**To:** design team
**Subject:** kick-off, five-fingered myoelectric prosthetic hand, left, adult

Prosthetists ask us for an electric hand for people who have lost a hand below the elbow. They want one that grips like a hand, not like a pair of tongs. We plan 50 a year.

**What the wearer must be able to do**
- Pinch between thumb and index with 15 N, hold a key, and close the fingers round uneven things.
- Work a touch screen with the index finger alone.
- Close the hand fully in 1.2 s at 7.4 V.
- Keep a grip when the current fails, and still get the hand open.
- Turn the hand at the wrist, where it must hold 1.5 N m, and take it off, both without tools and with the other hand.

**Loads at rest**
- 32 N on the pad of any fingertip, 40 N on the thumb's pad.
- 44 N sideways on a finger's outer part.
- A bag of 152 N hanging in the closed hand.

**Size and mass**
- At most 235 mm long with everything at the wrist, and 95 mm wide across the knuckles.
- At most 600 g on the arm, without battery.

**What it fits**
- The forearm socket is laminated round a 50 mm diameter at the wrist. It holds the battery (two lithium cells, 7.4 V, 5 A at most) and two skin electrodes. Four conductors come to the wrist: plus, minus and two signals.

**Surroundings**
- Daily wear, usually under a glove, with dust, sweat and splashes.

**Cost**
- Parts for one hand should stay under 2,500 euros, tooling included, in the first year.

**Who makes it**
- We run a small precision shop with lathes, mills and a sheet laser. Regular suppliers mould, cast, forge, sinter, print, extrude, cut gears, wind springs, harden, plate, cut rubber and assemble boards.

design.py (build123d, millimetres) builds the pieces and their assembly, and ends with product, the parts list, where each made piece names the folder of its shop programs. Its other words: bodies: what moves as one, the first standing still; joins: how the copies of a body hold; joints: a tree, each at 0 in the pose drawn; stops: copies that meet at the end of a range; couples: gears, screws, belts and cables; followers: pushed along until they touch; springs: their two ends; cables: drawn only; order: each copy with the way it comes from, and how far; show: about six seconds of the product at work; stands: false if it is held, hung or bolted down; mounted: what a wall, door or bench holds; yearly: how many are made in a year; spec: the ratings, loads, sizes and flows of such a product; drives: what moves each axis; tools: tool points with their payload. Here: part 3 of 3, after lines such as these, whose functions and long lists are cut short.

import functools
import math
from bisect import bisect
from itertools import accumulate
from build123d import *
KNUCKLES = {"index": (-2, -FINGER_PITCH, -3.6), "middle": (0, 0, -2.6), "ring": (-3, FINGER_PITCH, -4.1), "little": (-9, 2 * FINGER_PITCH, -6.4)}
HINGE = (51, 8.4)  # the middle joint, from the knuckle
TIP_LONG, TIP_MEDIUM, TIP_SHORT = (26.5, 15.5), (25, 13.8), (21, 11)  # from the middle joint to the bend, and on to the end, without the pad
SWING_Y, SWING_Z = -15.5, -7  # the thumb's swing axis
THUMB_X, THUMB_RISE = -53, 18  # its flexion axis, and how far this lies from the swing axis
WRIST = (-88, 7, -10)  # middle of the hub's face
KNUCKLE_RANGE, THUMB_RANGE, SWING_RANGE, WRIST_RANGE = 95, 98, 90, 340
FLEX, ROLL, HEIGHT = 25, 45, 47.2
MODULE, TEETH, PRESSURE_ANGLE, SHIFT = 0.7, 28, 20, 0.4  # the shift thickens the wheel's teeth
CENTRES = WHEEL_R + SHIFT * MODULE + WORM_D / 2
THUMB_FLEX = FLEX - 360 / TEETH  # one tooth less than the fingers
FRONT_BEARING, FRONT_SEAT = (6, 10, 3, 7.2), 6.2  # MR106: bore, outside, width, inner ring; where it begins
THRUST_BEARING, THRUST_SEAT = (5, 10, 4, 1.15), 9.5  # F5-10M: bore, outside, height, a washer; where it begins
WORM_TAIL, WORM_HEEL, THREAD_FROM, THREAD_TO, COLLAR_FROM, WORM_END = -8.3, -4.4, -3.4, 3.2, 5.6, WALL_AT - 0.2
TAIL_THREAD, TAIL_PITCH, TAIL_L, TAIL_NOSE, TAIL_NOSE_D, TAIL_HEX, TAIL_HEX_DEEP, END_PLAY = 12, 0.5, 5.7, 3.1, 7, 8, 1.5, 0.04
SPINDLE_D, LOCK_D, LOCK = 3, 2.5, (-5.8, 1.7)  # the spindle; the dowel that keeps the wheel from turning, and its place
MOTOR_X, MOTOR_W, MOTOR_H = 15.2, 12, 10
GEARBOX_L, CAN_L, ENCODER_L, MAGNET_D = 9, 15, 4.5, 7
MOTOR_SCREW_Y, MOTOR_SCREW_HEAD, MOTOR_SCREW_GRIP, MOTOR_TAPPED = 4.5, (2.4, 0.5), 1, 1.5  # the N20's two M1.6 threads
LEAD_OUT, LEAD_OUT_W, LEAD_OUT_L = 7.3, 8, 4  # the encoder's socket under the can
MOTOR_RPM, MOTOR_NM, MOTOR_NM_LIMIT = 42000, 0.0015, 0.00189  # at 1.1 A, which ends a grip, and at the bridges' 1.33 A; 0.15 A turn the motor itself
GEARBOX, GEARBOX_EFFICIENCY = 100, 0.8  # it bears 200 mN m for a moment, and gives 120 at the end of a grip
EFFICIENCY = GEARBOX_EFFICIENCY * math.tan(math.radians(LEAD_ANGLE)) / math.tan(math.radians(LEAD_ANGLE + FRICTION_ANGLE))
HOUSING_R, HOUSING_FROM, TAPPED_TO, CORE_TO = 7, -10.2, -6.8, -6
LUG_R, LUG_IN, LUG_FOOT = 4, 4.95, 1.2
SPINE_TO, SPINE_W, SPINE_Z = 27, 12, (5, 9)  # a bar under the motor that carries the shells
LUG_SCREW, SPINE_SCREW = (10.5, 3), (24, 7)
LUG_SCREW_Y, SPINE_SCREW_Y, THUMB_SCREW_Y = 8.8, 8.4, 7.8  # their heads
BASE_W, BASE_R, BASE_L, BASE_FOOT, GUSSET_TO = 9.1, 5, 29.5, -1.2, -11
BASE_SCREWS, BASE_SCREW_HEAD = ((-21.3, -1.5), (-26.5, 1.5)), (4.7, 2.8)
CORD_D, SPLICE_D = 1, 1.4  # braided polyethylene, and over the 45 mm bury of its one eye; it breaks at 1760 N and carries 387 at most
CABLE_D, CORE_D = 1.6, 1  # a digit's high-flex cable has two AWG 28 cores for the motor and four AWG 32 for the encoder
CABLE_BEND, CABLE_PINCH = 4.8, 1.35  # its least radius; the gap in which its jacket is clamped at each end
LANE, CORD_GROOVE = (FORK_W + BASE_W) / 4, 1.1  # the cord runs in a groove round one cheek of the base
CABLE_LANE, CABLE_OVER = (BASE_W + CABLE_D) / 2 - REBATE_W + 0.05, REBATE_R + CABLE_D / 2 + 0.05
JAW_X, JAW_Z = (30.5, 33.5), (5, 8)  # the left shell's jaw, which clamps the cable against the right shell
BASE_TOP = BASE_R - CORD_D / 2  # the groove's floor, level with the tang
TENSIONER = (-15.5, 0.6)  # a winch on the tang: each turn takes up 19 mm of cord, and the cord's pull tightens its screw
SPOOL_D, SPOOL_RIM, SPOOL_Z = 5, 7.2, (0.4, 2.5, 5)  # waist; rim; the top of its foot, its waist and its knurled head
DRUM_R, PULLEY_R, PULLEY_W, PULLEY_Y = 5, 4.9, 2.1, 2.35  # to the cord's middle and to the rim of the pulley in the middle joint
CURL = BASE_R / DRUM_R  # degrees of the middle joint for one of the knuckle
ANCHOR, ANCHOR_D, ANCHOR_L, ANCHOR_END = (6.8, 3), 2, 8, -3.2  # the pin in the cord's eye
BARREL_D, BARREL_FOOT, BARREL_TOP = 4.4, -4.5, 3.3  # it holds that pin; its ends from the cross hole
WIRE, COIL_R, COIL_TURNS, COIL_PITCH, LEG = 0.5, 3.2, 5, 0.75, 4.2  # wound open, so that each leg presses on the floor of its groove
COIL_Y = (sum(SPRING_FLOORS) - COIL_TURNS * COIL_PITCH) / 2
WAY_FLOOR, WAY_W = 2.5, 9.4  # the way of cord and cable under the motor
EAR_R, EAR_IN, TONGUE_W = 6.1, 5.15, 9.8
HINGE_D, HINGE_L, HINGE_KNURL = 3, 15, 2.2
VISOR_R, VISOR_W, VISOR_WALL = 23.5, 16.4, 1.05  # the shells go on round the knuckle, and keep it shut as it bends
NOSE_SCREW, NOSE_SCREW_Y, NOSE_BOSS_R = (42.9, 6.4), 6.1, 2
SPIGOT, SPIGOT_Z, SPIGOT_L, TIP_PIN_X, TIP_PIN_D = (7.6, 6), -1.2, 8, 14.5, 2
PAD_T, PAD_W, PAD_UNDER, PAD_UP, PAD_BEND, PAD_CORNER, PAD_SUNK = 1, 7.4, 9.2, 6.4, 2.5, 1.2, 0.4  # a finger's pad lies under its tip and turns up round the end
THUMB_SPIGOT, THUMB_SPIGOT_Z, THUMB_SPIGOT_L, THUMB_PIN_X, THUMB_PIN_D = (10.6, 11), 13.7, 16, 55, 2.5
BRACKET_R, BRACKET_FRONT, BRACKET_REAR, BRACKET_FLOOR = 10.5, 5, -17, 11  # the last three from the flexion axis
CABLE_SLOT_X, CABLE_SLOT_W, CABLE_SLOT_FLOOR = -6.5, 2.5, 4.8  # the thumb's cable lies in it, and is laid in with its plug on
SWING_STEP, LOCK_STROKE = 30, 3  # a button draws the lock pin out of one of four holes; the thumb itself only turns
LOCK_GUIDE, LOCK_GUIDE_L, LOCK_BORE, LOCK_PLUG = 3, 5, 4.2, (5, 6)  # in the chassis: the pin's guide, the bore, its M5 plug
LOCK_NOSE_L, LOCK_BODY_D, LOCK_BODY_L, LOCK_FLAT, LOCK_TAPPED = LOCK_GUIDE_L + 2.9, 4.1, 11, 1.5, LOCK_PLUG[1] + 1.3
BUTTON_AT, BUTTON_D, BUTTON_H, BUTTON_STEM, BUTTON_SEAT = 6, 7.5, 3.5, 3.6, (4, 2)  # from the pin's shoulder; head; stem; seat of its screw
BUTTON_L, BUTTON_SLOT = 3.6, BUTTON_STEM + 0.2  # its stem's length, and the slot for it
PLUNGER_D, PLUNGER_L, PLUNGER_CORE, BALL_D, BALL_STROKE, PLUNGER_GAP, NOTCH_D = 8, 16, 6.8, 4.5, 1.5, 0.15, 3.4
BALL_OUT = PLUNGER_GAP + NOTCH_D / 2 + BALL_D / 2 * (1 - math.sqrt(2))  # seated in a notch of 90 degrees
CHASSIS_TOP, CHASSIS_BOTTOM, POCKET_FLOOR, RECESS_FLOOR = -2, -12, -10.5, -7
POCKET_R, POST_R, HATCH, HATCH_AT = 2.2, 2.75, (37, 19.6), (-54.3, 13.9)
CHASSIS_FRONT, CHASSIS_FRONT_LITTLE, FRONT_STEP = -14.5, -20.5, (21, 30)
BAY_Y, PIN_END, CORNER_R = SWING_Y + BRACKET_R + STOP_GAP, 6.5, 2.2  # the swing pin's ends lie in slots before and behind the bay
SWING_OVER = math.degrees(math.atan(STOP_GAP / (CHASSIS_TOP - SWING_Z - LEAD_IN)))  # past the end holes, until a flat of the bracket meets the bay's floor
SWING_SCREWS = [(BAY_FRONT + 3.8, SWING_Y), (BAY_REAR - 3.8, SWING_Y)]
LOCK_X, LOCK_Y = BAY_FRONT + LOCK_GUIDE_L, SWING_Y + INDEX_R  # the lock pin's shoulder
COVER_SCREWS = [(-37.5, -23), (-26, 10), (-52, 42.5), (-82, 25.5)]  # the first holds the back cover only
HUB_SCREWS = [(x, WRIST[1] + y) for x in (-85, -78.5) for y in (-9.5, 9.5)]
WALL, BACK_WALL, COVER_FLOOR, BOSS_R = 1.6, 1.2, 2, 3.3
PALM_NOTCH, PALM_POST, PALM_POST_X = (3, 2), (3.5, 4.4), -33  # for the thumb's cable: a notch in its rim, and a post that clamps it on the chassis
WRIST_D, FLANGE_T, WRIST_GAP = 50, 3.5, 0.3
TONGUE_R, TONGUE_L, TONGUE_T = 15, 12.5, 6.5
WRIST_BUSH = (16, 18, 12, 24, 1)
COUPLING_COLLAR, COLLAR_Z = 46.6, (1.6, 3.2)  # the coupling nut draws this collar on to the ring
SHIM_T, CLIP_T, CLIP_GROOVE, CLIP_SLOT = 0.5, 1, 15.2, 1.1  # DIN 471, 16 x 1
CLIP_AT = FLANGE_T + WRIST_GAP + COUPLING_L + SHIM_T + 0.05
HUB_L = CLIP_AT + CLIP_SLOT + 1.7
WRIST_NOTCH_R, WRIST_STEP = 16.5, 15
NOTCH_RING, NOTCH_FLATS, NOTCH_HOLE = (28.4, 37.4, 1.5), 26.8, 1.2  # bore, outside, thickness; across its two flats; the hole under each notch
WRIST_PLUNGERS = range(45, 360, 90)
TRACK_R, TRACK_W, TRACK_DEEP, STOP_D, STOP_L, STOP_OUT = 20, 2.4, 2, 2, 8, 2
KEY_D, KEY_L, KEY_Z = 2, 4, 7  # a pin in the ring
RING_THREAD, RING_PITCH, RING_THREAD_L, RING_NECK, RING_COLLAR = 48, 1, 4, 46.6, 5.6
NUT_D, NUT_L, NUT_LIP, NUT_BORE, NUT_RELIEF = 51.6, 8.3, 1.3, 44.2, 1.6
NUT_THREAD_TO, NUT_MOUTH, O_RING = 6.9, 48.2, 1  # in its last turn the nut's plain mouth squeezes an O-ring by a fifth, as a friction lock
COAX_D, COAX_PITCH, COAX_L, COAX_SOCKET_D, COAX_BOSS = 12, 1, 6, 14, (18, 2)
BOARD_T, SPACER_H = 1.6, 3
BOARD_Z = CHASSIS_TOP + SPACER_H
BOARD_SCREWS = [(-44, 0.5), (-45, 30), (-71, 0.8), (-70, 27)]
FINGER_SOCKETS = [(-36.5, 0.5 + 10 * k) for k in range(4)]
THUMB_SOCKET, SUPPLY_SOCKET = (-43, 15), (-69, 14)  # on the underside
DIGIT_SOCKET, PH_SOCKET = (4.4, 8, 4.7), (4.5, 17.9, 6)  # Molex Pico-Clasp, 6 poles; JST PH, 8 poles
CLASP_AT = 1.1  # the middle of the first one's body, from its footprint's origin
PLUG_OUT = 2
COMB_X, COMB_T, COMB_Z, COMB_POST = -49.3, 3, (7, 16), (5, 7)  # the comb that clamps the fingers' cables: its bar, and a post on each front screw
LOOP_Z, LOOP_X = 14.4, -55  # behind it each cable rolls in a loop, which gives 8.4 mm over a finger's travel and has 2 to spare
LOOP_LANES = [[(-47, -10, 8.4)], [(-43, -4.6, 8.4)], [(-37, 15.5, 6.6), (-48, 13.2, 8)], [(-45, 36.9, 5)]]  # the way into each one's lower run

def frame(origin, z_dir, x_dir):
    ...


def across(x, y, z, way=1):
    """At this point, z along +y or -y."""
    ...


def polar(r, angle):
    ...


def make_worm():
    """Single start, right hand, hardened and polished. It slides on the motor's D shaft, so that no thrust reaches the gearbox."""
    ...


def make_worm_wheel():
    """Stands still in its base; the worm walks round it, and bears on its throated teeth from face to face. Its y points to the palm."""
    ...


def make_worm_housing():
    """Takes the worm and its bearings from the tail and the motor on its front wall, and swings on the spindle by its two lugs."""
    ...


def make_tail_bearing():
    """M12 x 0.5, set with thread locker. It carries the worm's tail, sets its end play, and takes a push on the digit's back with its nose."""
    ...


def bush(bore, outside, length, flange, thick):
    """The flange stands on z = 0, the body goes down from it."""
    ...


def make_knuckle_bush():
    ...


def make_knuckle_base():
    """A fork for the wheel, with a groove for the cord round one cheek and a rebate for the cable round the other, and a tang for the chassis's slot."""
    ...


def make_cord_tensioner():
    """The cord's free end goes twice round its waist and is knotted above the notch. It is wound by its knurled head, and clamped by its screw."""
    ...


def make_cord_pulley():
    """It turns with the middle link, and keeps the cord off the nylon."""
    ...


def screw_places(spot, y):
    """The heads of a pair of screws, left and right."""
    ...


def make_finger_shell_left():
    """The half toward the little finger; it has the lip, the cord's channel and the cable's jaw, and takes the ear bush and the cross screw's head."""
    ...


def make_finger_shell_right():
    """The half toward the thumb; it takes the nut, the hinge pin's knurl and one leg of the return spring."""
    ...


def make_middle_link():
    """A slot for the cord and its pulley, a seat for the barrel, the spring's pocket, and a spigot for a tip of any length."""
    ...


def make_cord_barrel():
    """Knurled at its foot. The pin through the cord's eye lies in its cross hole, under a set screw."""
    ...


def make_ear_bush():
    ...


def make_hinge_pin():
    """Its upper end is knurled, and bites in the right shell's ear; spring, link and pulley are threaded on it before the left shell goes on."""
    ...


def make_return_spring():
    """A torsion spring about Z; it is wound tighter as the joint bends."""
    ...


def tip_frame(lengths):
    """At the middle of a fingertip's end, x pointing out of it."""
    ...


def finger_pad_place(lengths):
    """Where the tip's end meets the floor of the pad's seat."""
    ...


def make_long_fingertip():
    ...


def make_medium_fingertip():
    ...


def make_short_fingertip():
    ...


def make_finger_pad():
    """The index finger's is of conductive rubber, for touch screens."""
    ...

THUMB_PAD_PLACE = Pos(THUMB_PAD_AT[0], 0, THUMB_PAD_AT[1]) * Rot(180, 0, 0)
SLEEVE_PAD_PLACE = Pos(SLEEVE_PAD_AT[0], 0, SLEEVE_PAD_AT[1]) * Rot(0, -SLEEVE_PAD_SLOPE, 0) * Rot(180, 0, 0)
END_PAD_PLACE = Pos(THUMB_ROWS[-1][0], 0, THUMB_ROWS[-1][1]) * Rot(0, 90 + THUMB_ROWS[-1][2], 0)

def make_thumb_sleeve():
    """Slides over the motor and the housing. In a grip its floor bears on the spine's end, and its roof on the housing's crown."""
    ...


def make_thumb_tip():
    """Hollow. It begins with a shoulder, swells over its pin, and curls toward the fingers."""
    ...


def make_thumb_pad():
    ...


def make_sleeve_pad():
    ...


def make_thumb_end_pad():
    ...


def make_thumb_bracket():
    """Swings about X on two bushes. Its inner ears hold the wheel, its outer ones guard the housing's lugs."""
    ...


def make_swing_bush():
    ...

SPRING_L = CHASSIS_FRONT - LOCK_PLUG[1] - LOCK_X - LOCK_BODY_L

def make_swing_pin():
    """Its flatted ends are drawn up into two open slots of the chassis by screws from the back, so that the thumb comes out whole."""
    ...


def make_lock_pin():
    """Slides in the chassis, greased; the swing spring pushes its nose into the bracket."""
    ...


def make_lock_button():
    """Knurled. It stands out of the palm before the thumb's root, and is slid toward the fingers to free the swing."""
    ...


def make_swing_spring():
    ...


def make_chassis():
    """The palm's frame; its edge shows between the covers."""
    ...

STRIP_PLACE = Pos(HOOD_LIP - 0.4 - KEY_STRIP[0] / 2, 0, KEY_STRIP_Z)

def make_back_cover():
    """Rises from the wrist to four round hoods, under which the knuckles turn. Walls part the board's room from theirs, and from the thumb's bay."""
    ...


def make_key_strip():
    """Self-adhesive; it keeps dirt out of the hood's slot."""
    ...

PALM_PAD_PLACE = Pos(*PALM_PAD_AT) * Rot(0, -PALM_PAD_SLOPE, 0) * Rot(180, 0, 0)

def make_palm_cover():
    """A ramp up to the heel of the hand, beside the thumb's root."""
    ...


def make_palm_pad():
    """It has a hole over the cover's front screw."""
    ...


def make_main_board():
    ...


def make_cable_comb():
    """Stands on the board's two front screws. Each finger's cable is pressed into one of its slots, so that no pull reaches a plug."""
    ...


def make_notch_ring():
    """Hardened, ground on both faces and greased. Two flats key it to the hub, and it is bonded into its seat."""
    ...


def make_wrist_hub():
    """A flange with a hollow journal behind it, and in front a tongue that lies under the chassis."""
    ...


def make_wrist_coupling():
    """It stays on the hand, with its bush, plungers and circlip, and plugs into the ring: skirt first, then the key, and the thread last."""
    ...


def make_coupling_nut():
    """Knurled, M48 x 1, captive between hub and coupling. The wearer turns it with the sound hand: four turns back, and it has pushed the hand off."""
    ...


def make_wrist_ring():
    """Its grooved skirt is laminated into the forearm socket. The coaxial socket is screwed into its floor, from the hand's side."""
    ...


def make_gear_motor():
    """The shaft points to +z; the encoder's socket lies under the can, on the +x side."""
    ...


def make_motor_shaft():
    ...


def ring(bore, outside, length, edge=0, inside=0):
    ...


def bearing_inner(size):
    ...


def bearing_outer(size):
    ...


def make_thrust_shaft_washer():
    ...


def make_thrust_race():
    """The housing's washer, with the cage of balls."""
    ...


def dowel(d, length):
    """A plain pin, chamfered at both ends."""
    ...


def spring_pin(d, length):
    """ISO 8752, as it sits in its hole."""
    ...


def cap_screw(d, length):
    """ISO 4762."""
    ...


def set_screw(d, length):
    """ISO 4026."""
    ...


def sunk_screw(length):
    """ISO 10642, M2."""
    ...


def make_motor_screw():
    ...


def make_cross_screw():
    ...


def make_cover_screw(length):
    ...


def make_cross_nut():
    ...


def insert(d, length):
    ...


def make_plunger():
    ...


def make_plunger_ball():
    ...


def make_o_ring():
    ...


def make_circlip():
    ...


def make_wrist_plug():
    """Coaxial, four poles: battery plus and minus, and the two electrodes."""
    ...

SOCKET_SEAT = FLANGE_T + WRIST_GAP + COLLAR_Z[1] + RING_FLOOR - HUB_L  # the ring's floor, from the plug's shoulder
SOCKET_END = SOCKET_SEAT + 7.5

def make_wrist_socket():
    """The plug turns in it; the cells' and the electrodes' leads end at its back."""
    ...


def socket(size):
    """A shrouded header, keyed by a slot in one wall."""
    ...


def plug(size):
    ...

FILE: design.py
# ---- Places

def along(x):
    """On the worm's axis, z toward the fingertip and x toward the wheel."""
    return frame((x, 0, CENTRES), (1, 0, 0), (0, 0, -1))


SOCKET = frame((0, 0, HEIGHT), (0, 1, 0), (-1, 0, 0))  # the wrist, before it is turned
HUB = SOCKET * Rot(0, 0, -ROLL)
HAND = HUB * frame(WRIST, (-1, 0, 0), (0, 1, 0)).inverse()
COUPLING = SOCKET * Pos(0, 0, FLANGE_T + WRIST_GAP)
BRACKET = HAND * Pos(THUMB_X, SWING_Y, SWING_Z)
BASES = [*[HAND * Pos(*at) for at in KNUCKLES.values()], BRACKET * frame((0, 0, -THUMB_RISE), (-1, 0, 0), (0, 0, -1))]
DIGITS = [base * Rot(0, flex, 0) for base, flex in zip(BASES, [FLEX] * 4 + [THUMB_FLEX])]
FINGERS, THUMB = DIGITS[:4], DIGITS[4]
LINKS = [finger * Pos(HINGE[0], 0, HINGE[1]) * Rot(0, FLEX * CURL, 0) for finger in FINGERS]
TIPS = (TIP_MEDIUM, TIP_LONG, TIP_MEDIUM, TIP_SHORT)
PADS = [link * finger_pad_place(tip) for link, tip in zip(LINKS, TIPS)]
SPRINGS = [finger * frame((HINGE[0], COIL_Y, HINGE[1]), (0, 1, 0), (0, 0, 1)) for finger in FINGERS]
SPOOLS = [base * Pos(*TENSIONER, BASE_TOP) for base in BASES[:4]]
PLUNGERS = [SOCKET * Pos(*polar(WRIST_NOTCH_R, a), FLANGE_T + PLUNGER_GAP) * Rot(180, 0, 0) for a in WRIST_PLUNGERS]
CLASPS = [*[HAND * Pos(x + CLASP_AT, y, BOARD_Z + BOARD_T) for x, y in FINGER_SOCKETS],
          HAND * Pos(THUMB_SOCKET[0] - CLASP_AT, THUMB_SOCKET[1], BOARD_Z) * Rot(0, 180, 0)]
PH_PLACE = HAND * Pos(*SUPPLY_SOCKET, BOARD_Z) * Rot(180, 0, 0)
FORWARD = frame((0, 0, 0), (1, 0, 0), (0, 1, 0))
SWING_PIN, LOCK_PIN = BRACKET * FORWARD, HAND * Pos(LOCK_X, LOCK_Y, SWING_Z) * FORWARD
BUTTON = LOCK_PIN * across(0, -LOCK_FLAT, BUTTON_AT, -1)
RING = COUPLING * Pos(0, 0, COLLAR_Z[1])


def copies(piece, places):
    return [place * piece for place in places]


def in_each(frames, *places):
    return [f * place for f in frames for place in places]


MOTOR_SCREWS = in_each(DIGITS, *[along(MOTOR_X - MOTOR_SCREW_GRIP) * Rot(180, 0, 0) * Pos(0, k * MOTOR_SCREW_Y) for k in (1, -1)])
SPINE_SCREWS = in_each(FINGERS, *screw_places(SPINE_SCREW, SPINE_SCREW_Y)) + in_each([THUMB], *screw_places(SPINE_SCREW, THUMB_SCREW_Y))

if __name__ == "__main__":
    medium_tip, finger_pad = make_medium_fingertip(), make_finger_pad()
    assembly = Compound(children=[
        RING * make_wrist_ring(),  # Wrist ring-1
        RING * Pos(0, 0, (RING_THREAD_L + RING_COLLAR) / 2) * make_o_ring(),  # Nut O-ring-1
        SOCKET * Pos(0, 0, HUB_L) * make_wrist_socket(),  # Wrist socket-1
        COUPLING * make_wrist_coupling(),  # Wrist coupling-1
        COUPLING * Pos(0, 0, COLLAR_Z[0] - NUT_LIP) * make_coupling_nut(),  # Coupling nut-1
        RING * across(0, WRIST_D / 2, KEY_Z, -1) * spring_pin(KEY_D, KEY_L),  # Key pin-1
        SOCKET * Pos(0, 0, FLANGE_T + WRIST_BUSH[4]) * Rot(180, 0, 0) * bush(WRIST_BUSH[0] + 0.04, *WRIST_BUSH[1:]),  # Wrist bush-1
        HUB * make_wrist_hub(),  # Wrist hub-1
        HUB * Pos(0, 0, FLANGE_T - NOTCH_RING[2]) * make_notch_ring(),  # Notch ring-1
        HUB * Pos(0, 0, CLIP_AT - SHIM_T) * ring(16.1, 22, SHIM_T),  # Wrist shim-1
        HUB * Pos(0, 0, CLIP_AT) * make_circlip(),  # Circlip-1
        HUB * Pos(0, 0, HUB_L) * make_wrist_plug(),  # Wrist plug-1
        COUPLING * Pos(0, -TRACK_R, -STOP_OUT) * spring_pin(STOP_D, STOP_L),  # Stop pin-1
        *copies(make_plunger(), PLUNGERS),  # Plunger
        *copies(make_plunger_ball(), in_each(PLUNGERS, Pos(0, 0, BALL_OUT - BALL_STROKE))),  # Plunger ball
        HAND * make_chassis(),  # Chassis-1
        *copies(cap_screw(3, 10), [HAND * Pos(x, y, RECESS_FLOOR) for x, y in HUB_SCREWS]),  # Hub screw
        HAND * make_back_cover(),  # Back cover-1
        *copies(make_key_strip(), in_each(BASES[:4], STRIP_PLACE)),  # Key strip
        HAND * make_palm_cover(),  # Palm cover-1
        HAND * PALM_PAD_PLACE * make_palm_pad(),  # Palm pad-1
        *copies(insert(2.5, 4), [HAND * Pos(x, y, CHASSIS_TOP) * Rot(180, 0, 0) for x, y in COVER_SCREWS]),  # Cover insert
        HAND * Pos(*COVER_SCREWS[0], CHASSIS_BOTTOM) * Rot(180, 0, 0) * make_cover_screw(14),  # Short cover screw-1
        *copies(make_cover_screw(16), [HAND * Pos(x, y, CHASSIS_BOTTOM - COVER_FLOOR) * Rot(180, 0, 0) for x, y in COVER_SCREWS[1:]]),  # Cover screw
        HAND * Pos(0, 0, BOARD_Z) * make_main_board(),  # Main board-1
        *copies(ring(2.2, 4, SPACER_H), [HAND * Pos(x, y, CHASSIS_TOP) for x, y in BOARD_SCREWS]),  # Board spacer
        *copies(cap_screw(2, 10), [HAND * Pos(x, y, BOARD_Z + BOARD_T) for x, y in BOARD_SCREWS[2:]]),  # Board screw
        HAND * make_cable_comb(),  # Cable comb-1
        *copies(cap_screw(2, 16), [HAND * Pos(x, y, BOARD_Z + BOARD_T + COMB_POST[1]) for x, y in BOARD_SCREWS[:2]]),  # Comb screw
        *copies(socket(DIGIT_SOCKET), CLASPS),  # Digit socket
        *copies(plug(DIGIT_SOCKET), CLASPS),  # Digit plug
        PH_PLACE * socket(PH_SOCKET),  # Supply socket-1
        PH_PLACE * plug(PH_SOCKET),  # Supply plug-1
        *copies(make_knuckle_base(), BASES[:4]),  # Knuckle base
        *copies(cap_screw(2.5, 8), in_each(BASES[:4], *[Pos(x, y, BASE_TOP - BASE_SCREW_HEAD[1]) for x, y in BASE_SCREWS])),  # Base screw
        *copies(make_cord_tensioner(), SPOOLS),  # Cord tensioner
        *copies(cap_screw(3, 10), in_each(SPOOLS, Pos(0, 0, SPOOL_Z[2]))),  # Tensioner screw
        BRACKET * make_thumb_bracket(),  # Thumb bracket-1
        *copies(make_swing_bush(), in_each([SWING_PIN], Pos(0, 0, BRACKET_REAR) * Rot(180, 0, 0), Pos(0, 0, BRACKET_FRONT))),  # Swing bush
        SWING_PIN * make_swing_pin(),  # Swing pin-1
        *copies(cap_screw(2.5, 8), [HAND * Pos(x, y, CHASSIS_TOP) for x, y in SWING_SCREWS]),  # Swing screw
        LOCK_PIN * make_lock_pin(),  # Lock pin-1
        LOCK_PIN * Pos(0, 0, LOCK_BODY_L) * make_swing_spring(),  # Swing spring-1
        LOCK_PIN * Pos(0, 0, CHASSIS_FRONT - LOCK_X) * set_screw(*LOCK_PLUG),  # Lock plug-1
        BUTTON * make_lock_button(),  # Lock button-1
        BUTTON * Pos(0, 0, BUTTON_L + BUTTON_H - BUTTON_SEAT[1]) * cap_screw(2, 8),  # Button screw-1
        *copies(make_worm_wheel(), in_each(BASES, across(0, 0, 0))),  # Worm wheel

        *copies(dowel(LOCK_D, 8), in_each(BASES, across(LOCK[0], -4, LOCK[1]))),  # Lock dowel
        *copies(dowel(SPINDLE_D, 14), in_each(BASES[:4], across(0, -7, 0))),  # Spindle
        BASES[4] * across(0, -10, 0) * dowel(SPINDLE_D, 20),  # Thumb spindle-1
        *copies(make_worm_housing(), DIGITS),  # Worm housing
        *copies(make_knuckle_bush(), in_each(DIGITS, across(0, LUG_IN, 0, -1), across(0, -LUG_IN, 0))),  # Knuckle bush
        *copies(make_worm(), in_each(DIGITS, along(0))),  # Worm
        *copies(bearing_inner(FRONT_BEARING), in_each(DIGITS, along(FRONT_SEAT))),  # Front bearing inner ring
        *copies(bearing_outer(FRONT_BEARING), in_each(DIGITS, along(FRONT_SEAT))),  # Front bearing outer ring
        *copies(make_thrust_shaft_washer(), in_each(DIGITS, along(THRUST_SEAT))),  # Thrust bearing shaft washer
        *copies(make_thrust_race(), in_each(DIGITS, along(THRUST_SEAT))),  # Thrust bearing race
        *copies(make_tail_bearing(), in_each(DIGITS, along(WORM_HEEL - END_PLAY) * Rot(180, 0, 0))),  # Tail bearing
        *copies(make_gear_motor(), in_each(DIGITS, along(MOTOR_X) * Rot(180, 0, 0))),  # Gear motor
        *copies(make_motor_shaft(), in_each(DIGITS, along(MOTOR_X) * Rot(180, 0, 0))),  # Motor shaft
        *copies(make_motor_screw(), MOTOR_SCREWS),  # Motor screw
        *copies(make_finger_shell_left(), FINGERS),  # Finger shell left
        *copies(make_finger_shell_right(), FINGERS),  # Finger shell right
        *copies(sunk_screw(4), in_each(DIGITS, *screw_places(LUG_SCREW, LUG_SCREW_Y))),  # Lug screw
        *copies(sunk_screw(6), SPINE_SCREWS),  # Spine screw
        *copies(make_cross_screw(), in_each(FINGERS, across(NOSE_SCREW[0], NOSE_SCREW_Y, NOSE_SCREW[1]))),  # Cross screw
        *copies(make_cross_nut(), in_each(FINGERS, across(NOSE_SCREW[0], -NOSE_SCREW_Y, NOSE_SCREW[1], -1) * Rot(0, 0, 30))),  # Cross nut
        *copies(make_hinge_pin(), in_each(FINGERS, across(HINGE[0], HINGE_L / 2, HINGE[1], -1))),  # Hinge pin
        *copies(make_ear_bush(), in_each(FINGERS, across(HINGE[0], EAR_IN, HINGE[1]))),  # Ear bush
        *copies(make_return_spring(), SPRINGS),  # Return spring
        *copies(make_middle_link(), LINKS),  # Middle link
        *copies(make_cord_pulley(), in_each(LINKS, across(0, PULLEY_Y - PULLEY_W / 2, 0))),  # Cord pulley
        *copies(make_cord_barrel(), in_each(LINKS, Pos(ANCHOR[0], 0, ANCHOR[1]))),  # Cord barrel
        *copies(dowel(ANCHOR_D, ANCHOR_L), in_each(LINKS, across(ANCHOR[0], ANCHOR_END, ANCHOR[1]))),  # Anchor pin
        *copies(set_screw(2.5, 2.5), in_each(LINKS, Pos(ANCHOR[0], 0, ANCHOR[1] + ANCHOR_D / 2 + 2.5))),  # Cord screw
        LINKS[0] * medium_tip,  # Index fingertip-1
        LINKS[1] * make_long_fingertip(),  # Long fingertip-1
        LINKS[2] * medium_tip,  # Medium fingertip-1
        LINKS[3] * make_short_fingertip(),  # Short fingertip-1
        *copies(spring_pin(TIP_PIN_D, 12), in_each(LINKS, across(TIP_PIN_X, -6, SPIGOT_Z))),  # Tip pin
        PADS[0] * finger_pad,  # Touch pad-1
        *copies(finger_pad, PADS[1:]),  # Finger pad
        THUMB * make_thumb_sleeve(),  # Thumb sleeve-1
        THUMB * make_thumb_tip(),  # Thumb tip-1
        THUMB * across(THUMB_PIN_X, -8, THUMB_SPIGOT_Z) * spring_pin(THUMB_PIN_D, 16),  # Thumb pin-1
        THUMB * THUMB_PAD_PLACE * make_thumb_pad(),  # Thumb pad-1
        THUMB * SLEEVE_PAD_PLACE * make_sleeve_pad(),  # Sleeve pad-1
        THUMB * END_PAD_PLACE * make_thumb_end_pad(),  # Thumb end pad-1
    ])


# ---- The product

def at(place, *p):
    return [round(v, 4) for v in (place * Pos(*p)).position]


def way(place, *v, length=1):
    return [round(c, 6) for c in ((place * Pos(*v)).position - place.position).normalized() * length]


def put(names, place=None, v=None, travel=20):
    step = {"put": names if isinstance(names, list) else [names]}
    return {**step, "from": way(place, *v), "travel": travel} if place else step


def loop(n):
    """A finger's cable in the palm: back along its lane, round its loop, forward through the comb, and down to its plug."""
    (x, y), lane = FINGER_SOCKETS[n - 1], LOOP_LANES[n - 1]
    low, top, down = Vector(LOOP_X, *lane[-1][1:]), Vector(LOOP_X, y, LOOP_Z), x + CLASP_AT
    points = [*[(p, NX) for p in (*lane, low)], ((low + top) / 2 - ((top - low).length / 2, 0, 0), top - low), (top, X),
              ((down - CABLE_BEND - 0.2, y, LOOP_Z), X), ((down, y, BOARD_Z + BOARD_T + DIGIT_SOCKET[2] + PLUG_OUT), NZ)]
    return [["palm", at(HAND, *p), way(HAND, *v)] for p, v in points]


def series(name, numbers):
    return [f"{name}-{n}" for n in numbers]


def both(name, n):
    return series(name, (2 * n - 1, 2 * n))


def thread(male, d, pitch, start, end):
    return {"male": male, "d": d, "pitch": pitch, "from": list(start), "to": list(end)}


def made(folder, material, finish, **more):
    return {"folder": folder, "material": material, "finish": finish, **more}


def bought(name, material, finish, grams, **more):
    return {"bought": name, "material": material, "finish": finish, "grams": grams, **more}


NAMES = [*KNUCKLES, "thumb"]
TIP_COPIES = ["Index fingertip-1", "Long fingertip-1", "Medium fingertip-1", "Short fingertip-1"]
PAD_COPIES = ["Touch pad-1", *series("Finger pad", (1, 2, 3))]
X, Y, Z, NX, NY, NZ = (1, 0, 0), (0, 1, 0), (0, 0, 1), (-1, 0, 0), (0, -1, 0), (0, 0, -1)
GLOSS, MATT, RUBBER = "#14161b paint", "#1b1e23 plastic", "#24272c rubber"
MOTOR = "micro metal gear motor N20, neodymium magnets, 12 x 10, 7.4 V 1.1 A short-time, 100:1, 420 rpm, steel gears, with Hall encoder"
PLUNGER = "ball plunger M8 x 16, slot, steel, 15 to 30 N"
BEARING = "ball bearing MR106 ZZ, 6 x 10 x 3, stainless"
THRUST = "thrust ball bearing F5-10M, 5 x 10 x 4, stainless, 830 N static"
RATIO = GEARBOX * TEETH
BLACK_ANODISED, GREY_ANODISED = "#1b1d21 anodised aluminium", "#3a3d42 anodised aluminium"

pieces = {
    "Chassis": made("chassis", "aluminium 6061-T6", "aluminium"),
    "Wrist hub": made("wrist_hub", "aluminium 7075-T6", GREY_ANODISED),
    "Notch ring": made("notch_ring", "stainless steel 420", "stainless steel"),
    "Wrist coupling": made("wrist_coupling", "aluminium 6061-T6", GREY_ANODISED),
    "Coupling nut": made("coupling_nut", "aluminium 6061-T6", GREY_ANODISED,
                         threads=[thread(False, RING_THREAD, RING_PITCH, (0, 0, NUT_THREAD_TO), (0, 0, NUT_LIP + NUT_RELIEF))]),
    "Wrist ring": made("wrist_ring", "aluminium 6061-T6", GREY_ANODISED, threads=[thread(True, RING_THREAD, RING_PITCH, (0, 0, 0), (0, 0, RING_THREAD_L))]),
    "Knuckle base": made("knuckle_base", "aluminium 7075-T6", "clear anodised aluminium"),
    "Thumb bracket": made("thumb_bracket", "aluminium 7075-T6", "clear anodised aluminium"),
    "Worm housing": made("worm_housing", "aluminium 7075-T6", BLACK_ANODISED,
                         threads=[thread(False, TAIL_THREAD, TAIL_PITCH, (HOUSING_FROM, 0, CENTRES), (TAPPED_TO, 0, CENTRES))]),
    "Worm": made("worm", "stainless steel 420", "stainless steel"),
    "Worm wheel": made("worm_wheel", "phosphor bronze", "bronze"),
    "Tail bearing": made("tail_bearing", "phosphor bronze", "bronze", threads=[thread(True, TAIL_THREAD, TAIL_PITCH, (0, 0, TAIL_NOSE), (0, 0, TAIL_L))]),
    "Knuckle bush": made("knuckle_bush", "phosphor bronze", "bronze"),
    "Swing bush": made("swing_bush", "phosphor bronze", "bronze"),
    "Lock pin": made("lock_pin", "alloy steel 42CrMo4", "nickel steel"),
    "Lock button": made("lock_button", "brass C360", "brass"),
    "Swing pin": made("swing_pin", "stainless steel 303", "stainless steel"),
    "Swing spring": made("swing_spring", "stainless steel 304", "stainless steel"),
    "Hinge pin": made("hinge_pin", "alloy steel 42CrMo4", "nickel steel"),
    "Cord barrel": made("cord_barrel", "stainless steel 303", "stainless steel"),
    "Cord tensioner": made("cord_tensioner", "aluminium 7075-T6", "clear anodised aluminium"),
    "Ear bush": made("ear_bush", "aluminium 7075-T6", BLACK_ANODISED),
    "Cord pulley": made("cord_pulley", "aluminium 7075-T6", BLACK_ANODISED),
    "Finger shell left": made("finger_shell_left", "PA12", GLOSS),
    "Finger shell right": made("finger_shell_right", "PA12", GLOSS),
    "Middle link": made("middle_link", "PA12", GLOSS),
    "Index fingertip": made("medium_fingertip", "PA12", "#a3a2a8 paint"),  # the paint conducts, for touch screens
    "Long fingertip": made("long_fingertip", "PA12", GLOSS),
    "Medium fingertip": made("medium_fingertip", "PA12", GLOSS),
    "Short fingertip": made("short_fingertip", "PA12", GLOSS),
    "Return spring": made("return_spring", "stainless spring steel 301", "stainless steel", flexible=True),
    "Thumb sleeve": made("thumb_sleeve", "PA12", MATT),
    "Thumb tip": made("thumb_tip", "PA12", MATT),
    "Back cover": made("back_cover", "PA12", "#2b2e33 plastic"),
    "Palm cover": made("palm_cover", "PA12", "#454a51 plastic"),
    "Cable comb": made("cable_comb", "PA12", MATT),
    "Key strip": made("key_strip", "rubber NBR", RUBBER),
    "Finger pad": made("finger_pad", "rubber NBR", RUBBER),
    "Touch pad": made("finger_pad", "rubber NBR", "#45465c rubber"),  # a carbon-filled grade that conducts
    "Thumb pad": made("thumb_pad", "rubber NBR", RUBBER),
    "Sleeve pad": made("sleeve_pad", "rubber NBR", RUBBER),
    "Thumb end pad": made("thumb_end_pad", "rubber NBR", "#3c4146 rubber"),
    "Palm pad": made("palm_pad", "rubber NBR", "#858b93 rubber"),
    "Main board": made("main_board", "FR4", "green"),
    "Gear motor": bought(MOTOR, "steel", "zinc steel", 10.5,
                         threads=[thread(False, 1.6, 0.35, (0, y, 0), (0, y, -MOTOR_TAPPED)) for y in (MOTOR_SCREW_Y, -MOTOR_SCREW_Y)]),
    "Motor shaft": bought(MOTOR, "steel", "steel", 1.5),
    "Motor screw": bought("precision pan head screw JCIS 10-70, M1.6 x 2.5, head 2.4, stainless", "stainless steel 304", "stainless steel", 0.05,
                          threads=[thread(True, 1.6, 0.35, (0, 0, 0), (0, 0, -MOTOR_SCREW_GRIP - MOTOR_TAPPED))]),
    "Front bearing inner ring": bought(BEARING, "stainless steel 440C", "stainless steel", 0.25),
    "Front bearing outer ring": bought(BEARING, "stainless steel 440C", "stainless steel", 0.45),
    "Thrust bearing shaft washer": bought(THRUST, "stainless steel 440C", "stainless steel", 0.45),
    "Thrust bearing race": bought(THRUST, "stainless steel 440C", "stainless steel", 0.75),
    "Plunger": bought(PLUNGER, "mild steel", "blackened steel", 4.79, threads=[thread(True, PLUNGER_D, 1.25, (0, 0, -PLUNGER_L), (0, 0, 0))]),
    "Plunger ball": bought(PLUNGER, "hardened steel", "hardened steel", 0.372),
    "Wrist bush": bought("flanged plain bush 16 x 18 x 12, flange 24, plastic", "filled pa6 with solid lubricant", "dark grey plastic", 1.22),
    "Wrist shim": bought("shim ring 16 x 22 x 0.5, steel, DIN 988", "steel strip, cold rolled", "steel", 0.7),
    "Circlip": bought("shaft circlip DIN 471 16 x 1, groove 15.2 x 1.1", "spring steel", "blackened spring steel", 0.756),
    "Wrist socket": bought("coaxial wrist socket, 4 poles, 7.4 V 6 A, M14 x 1", "brass and acetal", "black plastic", 3,
                           threads=[thread(True, COAX_SOCKET_D, COAX_PITCH, (0, 0, SOCKET_SEAT), (0, 0, SOCKET_END))]),
    "Nut O-ring": bought("O-ring 46 x 1, NBR 70, greased", "rubber NBR", "black rubber", 0.14),
    "Anchor pin": bought("hardened dowel pin 2 m6 x 8, steel, ISO 8734", "hardened steel, 60 HRC", "ground steel", 0.2),
    "Wrist plug": bought("coaxial wrist plug, 4 poles, 7.4 V 6 A, M12 x 1", "brass and acetal", "brass", 4.5,
                         threads=[thread(True, COAX_D, COAX_PITCH, (0, 0, -COAX_L), (0, 0, 0))]),
    "Digit socket": bought("board socket Molex Pico-Clasp 501331-0607, 6 poles, 1.5 A", "pa6", "ivory plastic", 0.15),
    "Digit plug": bought("plug Molex Pico-Clasp 501330-0600, with latch, 6 poles, 1.5 A", "pa6", "white plastic", 0.1),
    "Supply socket": bought("board socket JST PH B8B, 8 poles, 2 A each", "pa6", "ivory plastic", 0.5),
    "Supply plug": bought("plug JST PHR-8, 8 poles, 2 A each", "pa6", "white plastic", 0.5),
    "Stop pin": bought("slotted spring pin ISO 8752 2 x 8, heavy duty, 2.82 kN", "spring steel", "oiled spring steel", 0.117, flexible=True),
    "Key pin": bought("slotted spring pin ISO 8752 2 x 4, heavy duty, 2.82 kN", "spring steel", "oiled spring steel", 0.058, flexible=True),
    "Tip pin": bought("slotted spring pin ISO 8752 2 x 12, heavy duty, 2.82 kN", "spring steel", "oiled spring steel", 0.175, flexible=True),
    "Thumb pin": bought("slotted spring pin ISO 8752 2.5 x 16, heavy duty, 4.38 kN", "spring steel", "oiled spring steel", 0.368, flexible=True),
    "Board spacer": bought("round spacer M2 x 3, bore 2.2, outside 4, nylon", "pa6", "natural white nylon", 0.03),
    **{name: {"bought": size} for name, size in {
        "Lock dowel": "ISO2338 2.5x8", "Spindle": "ISO2338 3x14", "Thumb spindle": "ISO2338 3x20",
        "Hub screw": "ISO4762 M3x10", "Base screw": "ISO4762 M2.5x8", "Swing screw": "ISO4762 M2.5x8", "Board screw": "ISO4762 M2x10",
        "Comb screw": "ISO4762 M2x16", "Button screw": "ISO4762 M2x8", "Lock plug": "ISO4026 M5x6",
        "Tensioner screw": "ISO4762 M3x10", "Cover screw": "ISO7380 M2.5x16", "Short cover screw": "ISO7380 M2.5x14", "Lug screw": "ISO10642 M2x4",
        "Spine screw": "ISO10642 M2x6", "Cross screw": "ISO7045 M2x14", "Cross nut": "ISO4032 M2", "Cord screw": "ISO4026 M2.5x2.5",
        "Cover insert": "INSERT M2.5x4"}.items()},
}

bodies = {
    "socket": ["Wrist ring-1", "Nut O-ring-1", "Wrist socket-1", "Wrist coupling-1", "Coupling nut-1", "Key pin-1", "Wrist bush-1", "Stop pin-1"],
    "palm": ["Wrist hub-1", "Notch ring-1", "Wrist shim-1", "Circlip-1", "Wrist plug-1", "Chassis-1", "Back cover-1", "Palm cover-1", "Palm pad-1",
             "Short cover screw-1", "Main board-1", "Cable comb-1", "Supply socket-1", "Supply plug-1", "Swing pin-1", "Swing spring-1", "Lock plug-1",
             *both("Swing screw", 1), *both("Board screw", 1), *both("Comb screw", 1),
             *series("Cover screw", (1, 2, 3)), *series("Base screw", range(1, 9)), *series("Digit socket", range(1, 6)), *series("Digit plug", range(1, 6)),
             *[f"{name}-{n}" for n in range(1, 5) for name in ("Hub screw", "Cover insert", "Board spacer", "Key strip", "Knuckle base", "Worm wheel",
                                                               "Lock dowel", "Spindle", "Cord tensioner", "Tensioner screw")]],
    "thumb root": ["Thumb bracket-1", *both("Swing bush", 1), "Worm wheel-5", "Lock dowel-5", "Thumb spindle-1"],
    "thumb lock": ["Lock pin-1", "Lock button-1", "Button screw-1"],
}
# Every screw, tail bearing and plunger is set with removable thread locker. The hinge pins and cord barrels are knurled.
joins = [["Wrist bush-1", "Wrist coupling-1", "press"], ["Stop pin-1", "Wrist coupling-1", "press"], ["Key pin-1", "Wrist ring-1", "press"],
         ["Circlip-1", "Wrist hub-1", "snap"], ["Notch ring-1", "Wrist hub-1", "glue"], ["Palm pad-1", "Palm cover-1", "glue"],
         ["Thumb pad-1", "Thumb tip-1", "glue"], ["Thumb end pad-1", "Thumb tip-1", "glue"], ["Sleeve pad-1", "Thumb sleeve-1", "glue"],
         ["Thumb pin-1", "Thumb tip-1", "press"], ["Thumb pin-1", "Thumb sleeve-1", "press"], ["Supply socket-1", "Main board-1", "solder"],
         ["Supply plug-1", "Supply socket-1", "press"], *[[name, "Thumb bracket-1", "press"] for name in both("Swing bush", 1)],
         *[[name, "Back cover-1", "glue"] for name in series("Key strip", range(1, 5))],
         *[[name, "Back cover-1", "press"] for name in series("Cover insert", range(1, 5))]]
joints = [
    {"name": "wrist", "type": "hinge", "on": "socket", "moves": "palm", "at": at(SOCKET, 0, 0, FLANGE_T), "axis": way(SOCKET, *Z),
     "range": [ROLL - WRIST_RANGE / 2, ROLL + WRIST_RANGE / 2], "holds_by": ["Plunger ball-1", "Notch ring-1"]},
    {"name": "thumb lock", "type": "slide", "on": "palm", "moves": "thumb lock", "at": at(LOCK_PIN, 0, 0, 0), "axis": way(HAND, *X), "range": [0, LOCK_STROKE]},
    {"name": "thumb swing", "type": "hinge", "on": "palm", "moves": "thumb root", "at": at(BRACKET, 0, 0, 0), "axis": way(HAND, *NX),
     "range": [-SWING_OVER, SWING_RANGE + SWING_OVER], "after": {"thumb lock": LOCK_STROKE}, "holds_by": ["Lock pin-1", "Thumb bracket-1"]},
]
springs = [{"copy": "Swing spring-1", "from": ["thumb lock", at(LOCK_PIN, 0, 0, LOCK_BODY_L)], "to": ["palm", at(LOCK_PIN, 0, 0, LOCK_BODY_L + SPRING_L)]}]
followers, couples, drives, cables, groups = [], [], [], [], []

for n, place in enumerate(PLUNGERS, 1):
    ball = f"wrist ball {n}"
    bodies["socket"].append(f"Plunger-{n}")
    bodies[ball] = [f"Plunger ball-{n}"]
    joints.append({"name": ball, "type": "slide", "on": "socket", "moves": ball, "at": at(place, 0, 0, 0), "axis": way(place, *NZ),
                   "range": [BALL_OUT - BALL_STROKE, BALL_OUT]})
    followers.append({"joint": ball, "between": [f"Plunger ball-{n}", "Notch ring-1"], "toward": -1})

# Supply: one rail of 7.4 V (6.5 to 8.2), 5 A at most, from the socket's two lithium cells, through the wrist's socket and plug and the supply cable
#   to J6 and the fuse F1. The cells' protection and the power button, which cuts this rail, are in the socket.
#   U5 makes 3.3 V, 150 mA, for the controller U1 and the encoders.
# Index and middle motors: bridges A and B of U2; ring and little: U3; thumb: U4. Each limits at 1.2 to 1.33 A, by a shunt matched to it, and is reached by its
#   digit's cable from J1 to J5 (two motor cores, 3.3 V, ground, two encoder channels to U1). U1's watchdog puts all bridges to sleep.
# The two electrodes come by the supply cable to U1's converter. The worms lock themselves: there are no brakes, and a grip takes no current.
# U1 reads the shunts, ends each grip at 1.1 A, 120 mN m at the worm, and lets only three digits take more than 0.5 A at a time. Freeing a grip takes
#   50 mN m. The bridges' own limit, 151 mN m at most, is reached only in a fault. At the first full opening each digit stalls,
#   at 0.3 A, 2 degrees past straight, a finger's visor on its base and the thumb on its bracket, and U1 counts from there. The board is varnished.
# U1 brakes a running digit at its first touch, 0.3 A, and squeezes on at a tenth of the speed, at which it also seeks those stops.
#   It switches off any motor whose encoder has stood for 0.1 s, whatever the shunt reads.

for n, (name, base, digit) in enumerate(zip(NAMES, BASES, DIGITS), 1):
    thumb = name == "thumb"
    root, fork, spindle = ("thumb root", "Thumb bracket-1", "Thumb spindle-1") if thumb else ("palm", f"Knuckle base-{n}", f"Spindle-{n}")
    flex, travel = (THUMB_FLEX, THUMB_RANGE) if thumb else (FLEX, KNUCKLE_RANGE)
    housing, worm, wheel, motor, shaft = (f"{piece}-{n}" for piece in ("Worm housing", "Worm", "Worm wheel", "Gear motor", "Motor shaft"))
    front, thrust = [f"Front bearing {part} ring-{n}" for part in ("inner", "outer")], [f"Thrust bearing {part}-{n}" for part in ("shaft washer", "race")]
    left_screws, right_screws = zip(both("Lug screw", n), both("Spine screw", n))
    bodies[name] = [housing, motor, front[1], thrust[1], f"Tail bearing-{n}", *both("Motor screw", n), *both("Knuckle bush", n), *left_screws, *right_screws]
    bodies[f"{name} worm"] = [worm, shaft, front[0], thrust[0]]
    joins += [[pin, part, "press"] for pin in (spindle, f"Lock dowel-{n}") for part in (fork, wheel)] + [[b, housing, "press"] for b in both("Knuckle bush", n)]
    joins += [[front[0], worm, "press"], [f"Tail bearing-{n}", housing, "glue"],  # thread locker keeps its setting
              [f"Digit socket-{n}", "Main board-1", "solder"], [f"Digit plug-{n}", f"Digit socket-{n}", "press"]]
    joints += [{"name": name, "type": "hinge", "on": root, "moves": name, "at": at(base, 0, 0, 0), "axis": way(base, *Y), "range": [-flex, travel - flex]},
               {"name": f"{name} worm", "type": "hinge", "on": name, "moves": f"{name} worm", "at": at(digit, 0, 0, CENTRES), "axis": way(digit, *X)}]
    couples.append({"follows": f"{name} worm", "drive": name, "ratio": TEETH, "between": [worm, wheel]})
    drives.append({"joint": name, "by": [motor, shaft], "rated": round(MOTOR_NM * RATIO * EFFICIENCY, 2), "peak": round(MOTOR_NM_LIMIT * RATIO * EFFICIENCY, 2),
                   "speed": round(6 * MOTOR_RPM / RATIO)})
    bushes = [{"put": [b], "path": [way(digit, 0, k, 0, length=3), way(digit, *NZ, length=12)]} for b, k in zip(both("Knuckle bush", n), (-1, 1))]
    steps = [put(housing), *bushes, put([motor, shaft], digit, X, 24), put(both("Motor screw", n), digit, NX, 28), put(thrust, digit, NX, 25),
             put(f"@{name} worm", digit, NX, 25), put(f"Tail bearing-{n}", digit, NX, 8)]
    groups.append({"group": f"{name} worm", "steps": [put(worm), put(front, digit, X, 9)]})
    mount = [put(fork), put(wheel, base, X, 20), put(f"Lock dowel-{n}", base, Y, 16)]
    under = SPINE_Z[0] - CABLE_D / 2 - 0.1
    clamp = (SPINE_TO + 1, -CABLE_LANE, SPINE_Z[0] - CABLE_PINCH / 2) if thumb else (sum(JAW_X) / 2, (CABLE_PINCH - WAY_W) / 2, JAW_Z[0] + 0.6)
    lead = [[name, at(digit, MOTOR_X + GEARBOX_L + CAN_L + 0.6 - LEAD_OUT_L, -CABLE_LANE, CENTRES - LEAD_OUT + CABLE_D / 2), way(digit, -1, 0, -0.4)],
            [name, at(digit, *clamp), way(digit, -1, 0, 0 if thumb else -0.5)],
            [name, at(digit, SPINE_TO - 2, -CABLE_LANE, under + 0.1), way(digit, *NX)],
            *[[name, at(digit, x, -CABLE_LANE, z), way(digit, -1, 0, 0.06)] for x, z in ((12, under + 0.2), (0.3, CABLE_OVER))]]

    if thumb:
        bodies[name] += ["Thumb sleeve-1", "Thumb tip-1", "Thumb pin-1", "Thumb pad-1", "Sleeve pad-1", "Thumb end pad-1"]
        mount[1:1] = [put("Swing bush-1", HAND, NX, 8), put("Swing bush-2", HAND, X, 8)]
        steps += [put("@thumb root", digit, NZ, 25), put(spindle, base, Y, 22), put("Thumb sleeve-1", digit, X, 46), put([*left_screws], digit, Y, 8),
                  put([*right_screws], digit, NY, 8), put("Thumb tip-1", digit, X, 20), put("Thumb pin-1", digit, Y, 18), put("Thumb pad-1", digit, NZ, 5),
                  put("Sleeve pad-1", digit * SLEEVE_PAD_PLACE, Z, 5), put("Thumb end pad-1", digit * END_PAD_PLACE, Z, 5),
                  put("Swing pin-1", HAND, X, 32)]
        below, clamped, y = CHASSIS_BOTTOM - CABLE_D / 2 - 0.1, CHASSIS_BOTTOM - CABLE_PINCH / 2, THUMB_SOCKET[1]
        lead += [[root, at(base, -4.5, -CABLE_LANE, -CABLE_SLOT_X - 0.4), way(base, -1, -0.1, 0.2)],
                 ["palm", at(HAND, THUMB_X + CABLE_SLOT_X, BAY_Y + 0.5, below), way(HAND, *Y)],
                 ["palm", at(HAND, -62, 21, -19), way(HAND, *Y)], ["palm", at(HAND, -48, 35, -19), way(HAND, *X)],  # slack for swing and flexion
                 ["palm", at(HAND, PALM_POST_X + 7.5, y + 6, -14.5), way(HAND, 0, -1, 0.35)],
                 *[["palm", at(HAND, PALM_POST_X + k * PALM_POST[0] / 2, y, clamped), way(HAND, *NX)] for k in (1, -1)],
                 ["palm", at(HAND, HATCH_AT[0] + HATCH[0] / 2 - 1, y, clamped), way(HAND, *NX)],
                 ["palm", at(CLASPS[4], 0, 0, DIGIT_SOCKET[2] + PLUG_OUT), way(HAND, *Z)]]
        groups += [{"group": "thumb root", "steps": mount}, {"group": name, "steps": steps}]
    else:
        link, tip, middle, rubber = LINKS[n - 1], TIP_COPIES[n - 1], f"Middle link-{n}", PAD_COPIES[n - 1]
        left, right, hinge = f"Finger shell left-{n}", f"Finger shell right-{n}", f"Hinge pin-{n}"
        bodies[name] += [left, right, hinge, f"Ear bush-{n}", f"Cross screw-{n}", f"Cross nut-{n}", f"Return spring-{n}"]
        bodies[f"{name} tip"] = [middle, tip, rubber, *[f"{piece}-{n}" for piece in ("Tip pin", "Cord pulley", "Cord barrel", "Anchor pin", "Cord screw")]]
        joins += [[f"Ear bush-{n}", left, "press"], [hinge, right, "press"], [f"Tip pin-{n}", tip, "press"], [f"Tip pin-{n}", middle, "press"],
                  [f"Cord barrel-{n}", middle, "press"], [rubber, tip, "glue"]]
        joints.append({"name": f"{name} tip", "type": "hinge", "on": name, "moves": f"{name} tip", "at": at(link, 0, 0, 0), "axis": way(link, *Y),
                       "range": [-flex * CURL, (travel - flex) * CURL]})
        # The cord only pulls, so that a knock folds the tip; in the last 27 degrees it lifts off its pulley, and the tip lags by 4
        couples.append({"follows": f"{name} tip", "drive": name, "ratio": CURL, "cable": True})
        springs.append({"copy": f"Return spring-{n}", "from": [name, at(digit, HINGE[0] - LEG, COIL_Y - 0.2, HINGE[1] + COIL_R)],
                        "to": [f"{name} tip", at(link, LEG, COIL_Y + COIL_TURNS * COIL_PITCH + 0.2, COIL_R)]})
        leaves = math.degrees(math.atan2(ANCHOR[1], ANCHOR[0]) - math.acos(DRUM_R / math.hypot(*ANCHOR)))  # where the cord leaves the pulley
        (u, w), (du, dw) = polar(DRUM_R, leaves), polar(1, leaves + 90)
        fall = (HINGE[0], PULLEY_Y - LANE, HINGE[1] - DRUM_R - BASE_R)
        cables.append({"d": CORD_D, "finish": "white polyethylene cord", "through": [
            ["palm", at(SPOOLS[n - 1], 0, (SPOOL_D + CORD_D) / 2, SPOOL_Z[0] + CORD_D / 2), way(base, 1, 0, -0.03)],
            ["palm", at(base, 0, LANE, BASE_R), way(base, *X)], [name, at(digit, 0.2, LANE, BASE_R), way(digit, *fall)],
            [name, at(digit, HINGE[0], PULLEY_Y, HINGE[1] - DRUM_R), way(digit, *fall)], [f"{name} tip", at(link, u, PULLEY_Y, w), way(link, du, 0, dw)],
            [f"{name} tip", at(link, ANCHOR[0] - du, (BARREL_D + CORD_D) / 2, ANCHOR[1] - dw), way(link, du, 0, dw)]]})
        lead += [["palm", at(base, x, -CABLE_LANE, CABLE_OVER), way(base, *NX)] for x in (0, 1.5 - VISOR_R)] + loop(n)
        outer = [put(middle), put(f"Cord barrel-{n}", link, Z, 9), put(f"Anchor pin-{n}", link, Y, 12), put(f"Cord screw-{n}", link, Z, 6),
                 put(f"Cord pulley-{n}", link, NX, 13)]
        mount += [put(f"Cord tensioner-{n}", base, Z, 6), put(f"Tensioner screw-{n}", base, Z, 12)]
        half = [put(right), put(hinge, digit, NY, 17), put(f"Return spring-{n}", digit, Y, 15), put(f"@{name} link", digit, Y, 17)]
        steps += [put(f"@{name} base", digit, NZ, 22), put(spindle, base, Y, 16), put(f"@{name} half", digit, NY, 17), put([*right_screws], digit, NY, 8),
                  put(f"@{name} left", digit, Y, 14), put([*left_screws], digit, Y, 8), put(f"Cross nut-{n}", digit, NY, 5), put(f"Cross screw-{n}", digit, Y, 18),
                  put(tip, link, X, 11), put(f"Tip pin-{n}", link, Y, 15), put(rubber, PADS[n - 1], (1, 0, -1), 5)]
        groups += [{"group": f"{name} base", "steps": mount}, {"group": f"{name} link", "steps": outer}, {"group": f"{name} half", "steps": half},
                   {"group": f"{name} left", "steps": [put(left), put(f"Ear bush-{n}", digit, Y, 5)]}, {"group": name, "steps": steps}]
    cables.append({"d": CABLE_D, "finish": "black rubber", "through": lead})

for pole, colour in enumerate(["red"] * 3 + ["black"] * 3 + ["white", "yellow"]):  # plus, minus and the two electrodes
    aside, low = (pole // 2 - 1.5) * (CORE_D + 0.1), 2.8 + pole % 2 * (CORE_D + 0.1)
    cables.append({"d": CORE_D, "finish": f"{colour} rubber", "through": [
        ["palm", at(HUB, aside, low - 3.3, HUB_L - COAX_L - 1.5), way(HAND, *X)], ["palm", at(HUB, aside, low, 0), way(HAND, *X)],
        ["palm", at(HUB, aside, low, -TONGUE_L), way(HAND, *X)], ["palm", at(PH_PLACE, 0, 7 - 2 * pole, PH_SOCKET[2] + PLUG_OUT), way(HAND, *Z)]]})

# The cord's eye goes on its pin before the pulley goes in; cord and cable are laid in the open finger before its left shell closes.
# The winch is set with the finger bent, when its visor is out of the way.
# The hand leaves the shop with its coupling and nut; ring and wrist socket go to the prosthetist, who laminates the ring over a dummy.
order = [
    *groups,
    {"group": "board", "steps": [put("Main board-1"), put(series("Digit socket", range(1, 5)), HAND, Z, 5),
                                 put(["Digit socket-5", "Supply socket-1"], HAND, NZ, 5)]},
    {"group": "back", "steps": [put("Back cover-1"), put(series("Cover insert", range(1, 5)), HAND, NZ, 6), put(series("Key strip", range(1, 5)), HAND, Z, 5)]},
    {"group": "hub", "steps": [put("Wrist hub-1"), put("Notch ring-1", SOCKET, Z, 20), put("Wrist plug-1", SOCKET, Z, 10)]},
    {"group": "coupling", "steps": [put("Wrist coupling-1"), put("Wrist bush-1", SOCKET, NZ, 14), put("Stop pin-1", SOCKET, NZ, 10),
                                    put("Coupling nut-1", SOCKET, NZ, 10)]},
    {"group": "forearm", "steps": [put("Wrist ring-1"), put("Key pin-1", SOCKET, Y, 6), put("Nut O-ring-1", SOCKET, NZ, 7),
                                   put("Wrist socket-1", SOCKET, NZ, 26)]},
    put("Chassis-1"), put("@thumb", HAND, NZ, 20), put(both("Swing screw", 1), HAND, Z, 10), put("Lock pin-1", HAND, X, 38),
    put("Lock button-1", HAND, NZ, 6), put("Button screw-1", HAND, NZ, 12), put("Swing spring-1", HAND, X, 20), put("Lock plug-1", HAND, X, 8),
    put("@hub", HAND, NX, 16), put(series("Hub screw", range(1, 5)), HAND, Z, 16),
    *[step for n, name in enumerate(KNUCKLES, 1) for step in (put(f"@{name}", HAND, Z, 45), put(both("Base screw", n), HAND, Z, 14))],
    put(series("Board spacer", range(1, 5)), HAND, Z, 5), put("@board", HAND, Z, 16), put(both("Board screw", 1), HAND, Z, 12),
    put("Cable comb-1", HAND, Z, 15), put(both("Comb screw", 1), HAND, Z, 20),
    put(series("Digit plug", range(1, 5)), HAND, Z, 6), put(["Digit plug-5", "Supply plug-1"], HAND, NZ, 14),
    put("@back", HAND, Z, 30), put("Palm cover-1", HAND, NZ, 28), put(["Short cover screw-1", *series("Cover screw", (1, 2, 3))], HAND, NZ, 36),
    put("Palm pad-1", HAND * PALM_PAD_PLACE, Z, 5), put("@coupling", SOCKET, Z, 30), put("Wrist shim-1", SOCKET, Z, 16), put("Circlip-1", SOCKET, Z, 16),
    *[put([f"Plunger-{n}", f"Plunger ball-{n}"], SOCKET, Z, 24) for n in range(1, 5)], put("@forearm", SOCKET, Z, 25),
]


def grip(fingers, thumb, **more):
    return {**dict(zip(KNUCKLES, fingers)), "thumb": thumb, **more}


OPEN, PINCH, KEY_GRIP = [-FLEX] * 4, (22, 50.2), 84.7

product = {
    "name": "Five-fingered myoelectric prosthetic hand, left",
    "yearly": 50,
    "pieces": pieces,
    "bodies": bodies,
    "joins": joins,
    "joints": joints,
    "stops": [*[{"joint": "wrist", "at": ROLL + k * WRIST_RANGE / 2, "between": ["Wrist hub-1", "Stop pin-1"]} for k in (-1, 1)],
              *[{"joint": "thumb swing", "at": end, "between": ["Thumb bracket-1", "Chassis-1"]} for end in (-SWING_OVER, SWING_RANGE + SWING_OVER)],
              {"joint": "thumb lock", "at": 0, "between": ["Lock pin-1", "Chassis-1"]},
              {"joint": "thumb lock", "at": LOCK_STROKE, "between": ["Lock button-1", "Chassis-1"]}],
    "couples": couples,
    "followers": followers,
    "drives": drives,
    "tools": [{"on": "Touch pad-1", "at": at(PADS[0], -PAD_BEND, 0, -PAD_T), "payload_kg": 1.5},  # a pinch of 15 N
              {"on": "Thumb end pad-1", "at": at(THUMB * END_PAD_PLACE, 0, 0, PAD_T), "payload_kg": 1.5}],
    "springs": springs,
    "cables": cables,
    "order": order,
    "show": [{"move": {"thumb lock": LOCK_STROKE}, "seconds": 0.2},
             {"move": grip([25] * 4, 20, wrist=-45, **{"thumb swing": SWING_RANGE}), "seconds": 0.6},
             {"move": {"thumb lock": 0}, "seconds": 0.2},
             {"move": {"thumb": KEY_GRIP}, "seconds": 0.9},
             {"move": grip(OPEN, 20, **{"thumb lock": LOCK_STROKE}), "seconds": 0.9},
             {"move": {"thumb swing": 0}, "seconds": 0.4},
             {"move": {"thumb lock": 0}, "seconds": 0.2},
             {"move": grip([PINCH[0], 20, 20, 20], PINCH[1]), "seconds": 0.9},
             {"move": {"thumb": 15}, "seconds": 0.7},
             {"move": grip([KNUCKLE_RANGE - FLEX] * 4, 15, wrist=0), "seconds": 1},  # power grip
             {"move": grip([0] * 4, 0), "seconds": 1.4}],
    "stands": False,
    "mounted": ["Wrist ring-1"],
    "spec": {"grams": 551,
             "volts": 7.4,
             "loads": [{"on": "Long fingertip-1", "newtons": 32, "way": way(LINKS[1] * tip_frame(TIP_LONG), *Z),
                        "at": at(PADS[1], -5.2, 0, 0)},
                       {"on": "Long fingertip-1", "newtons": 44, "way": way(LINKS[1], *Y), "at": at(LINKS[1], TIP_LONG[0], 0, 0)},
                       {"on": "Thumb tip-1", "newtons": 40, "way": way(THUMB, *Z), "at": at(THUMB * THUMB_PAD_PLACE, 6, 0, 0)},
                       {"on": "Chassis-1", "newtons": 152, "way": way(HAND, *X), "at": at(HAND, -25, 10, SWING_Z)}]},
}
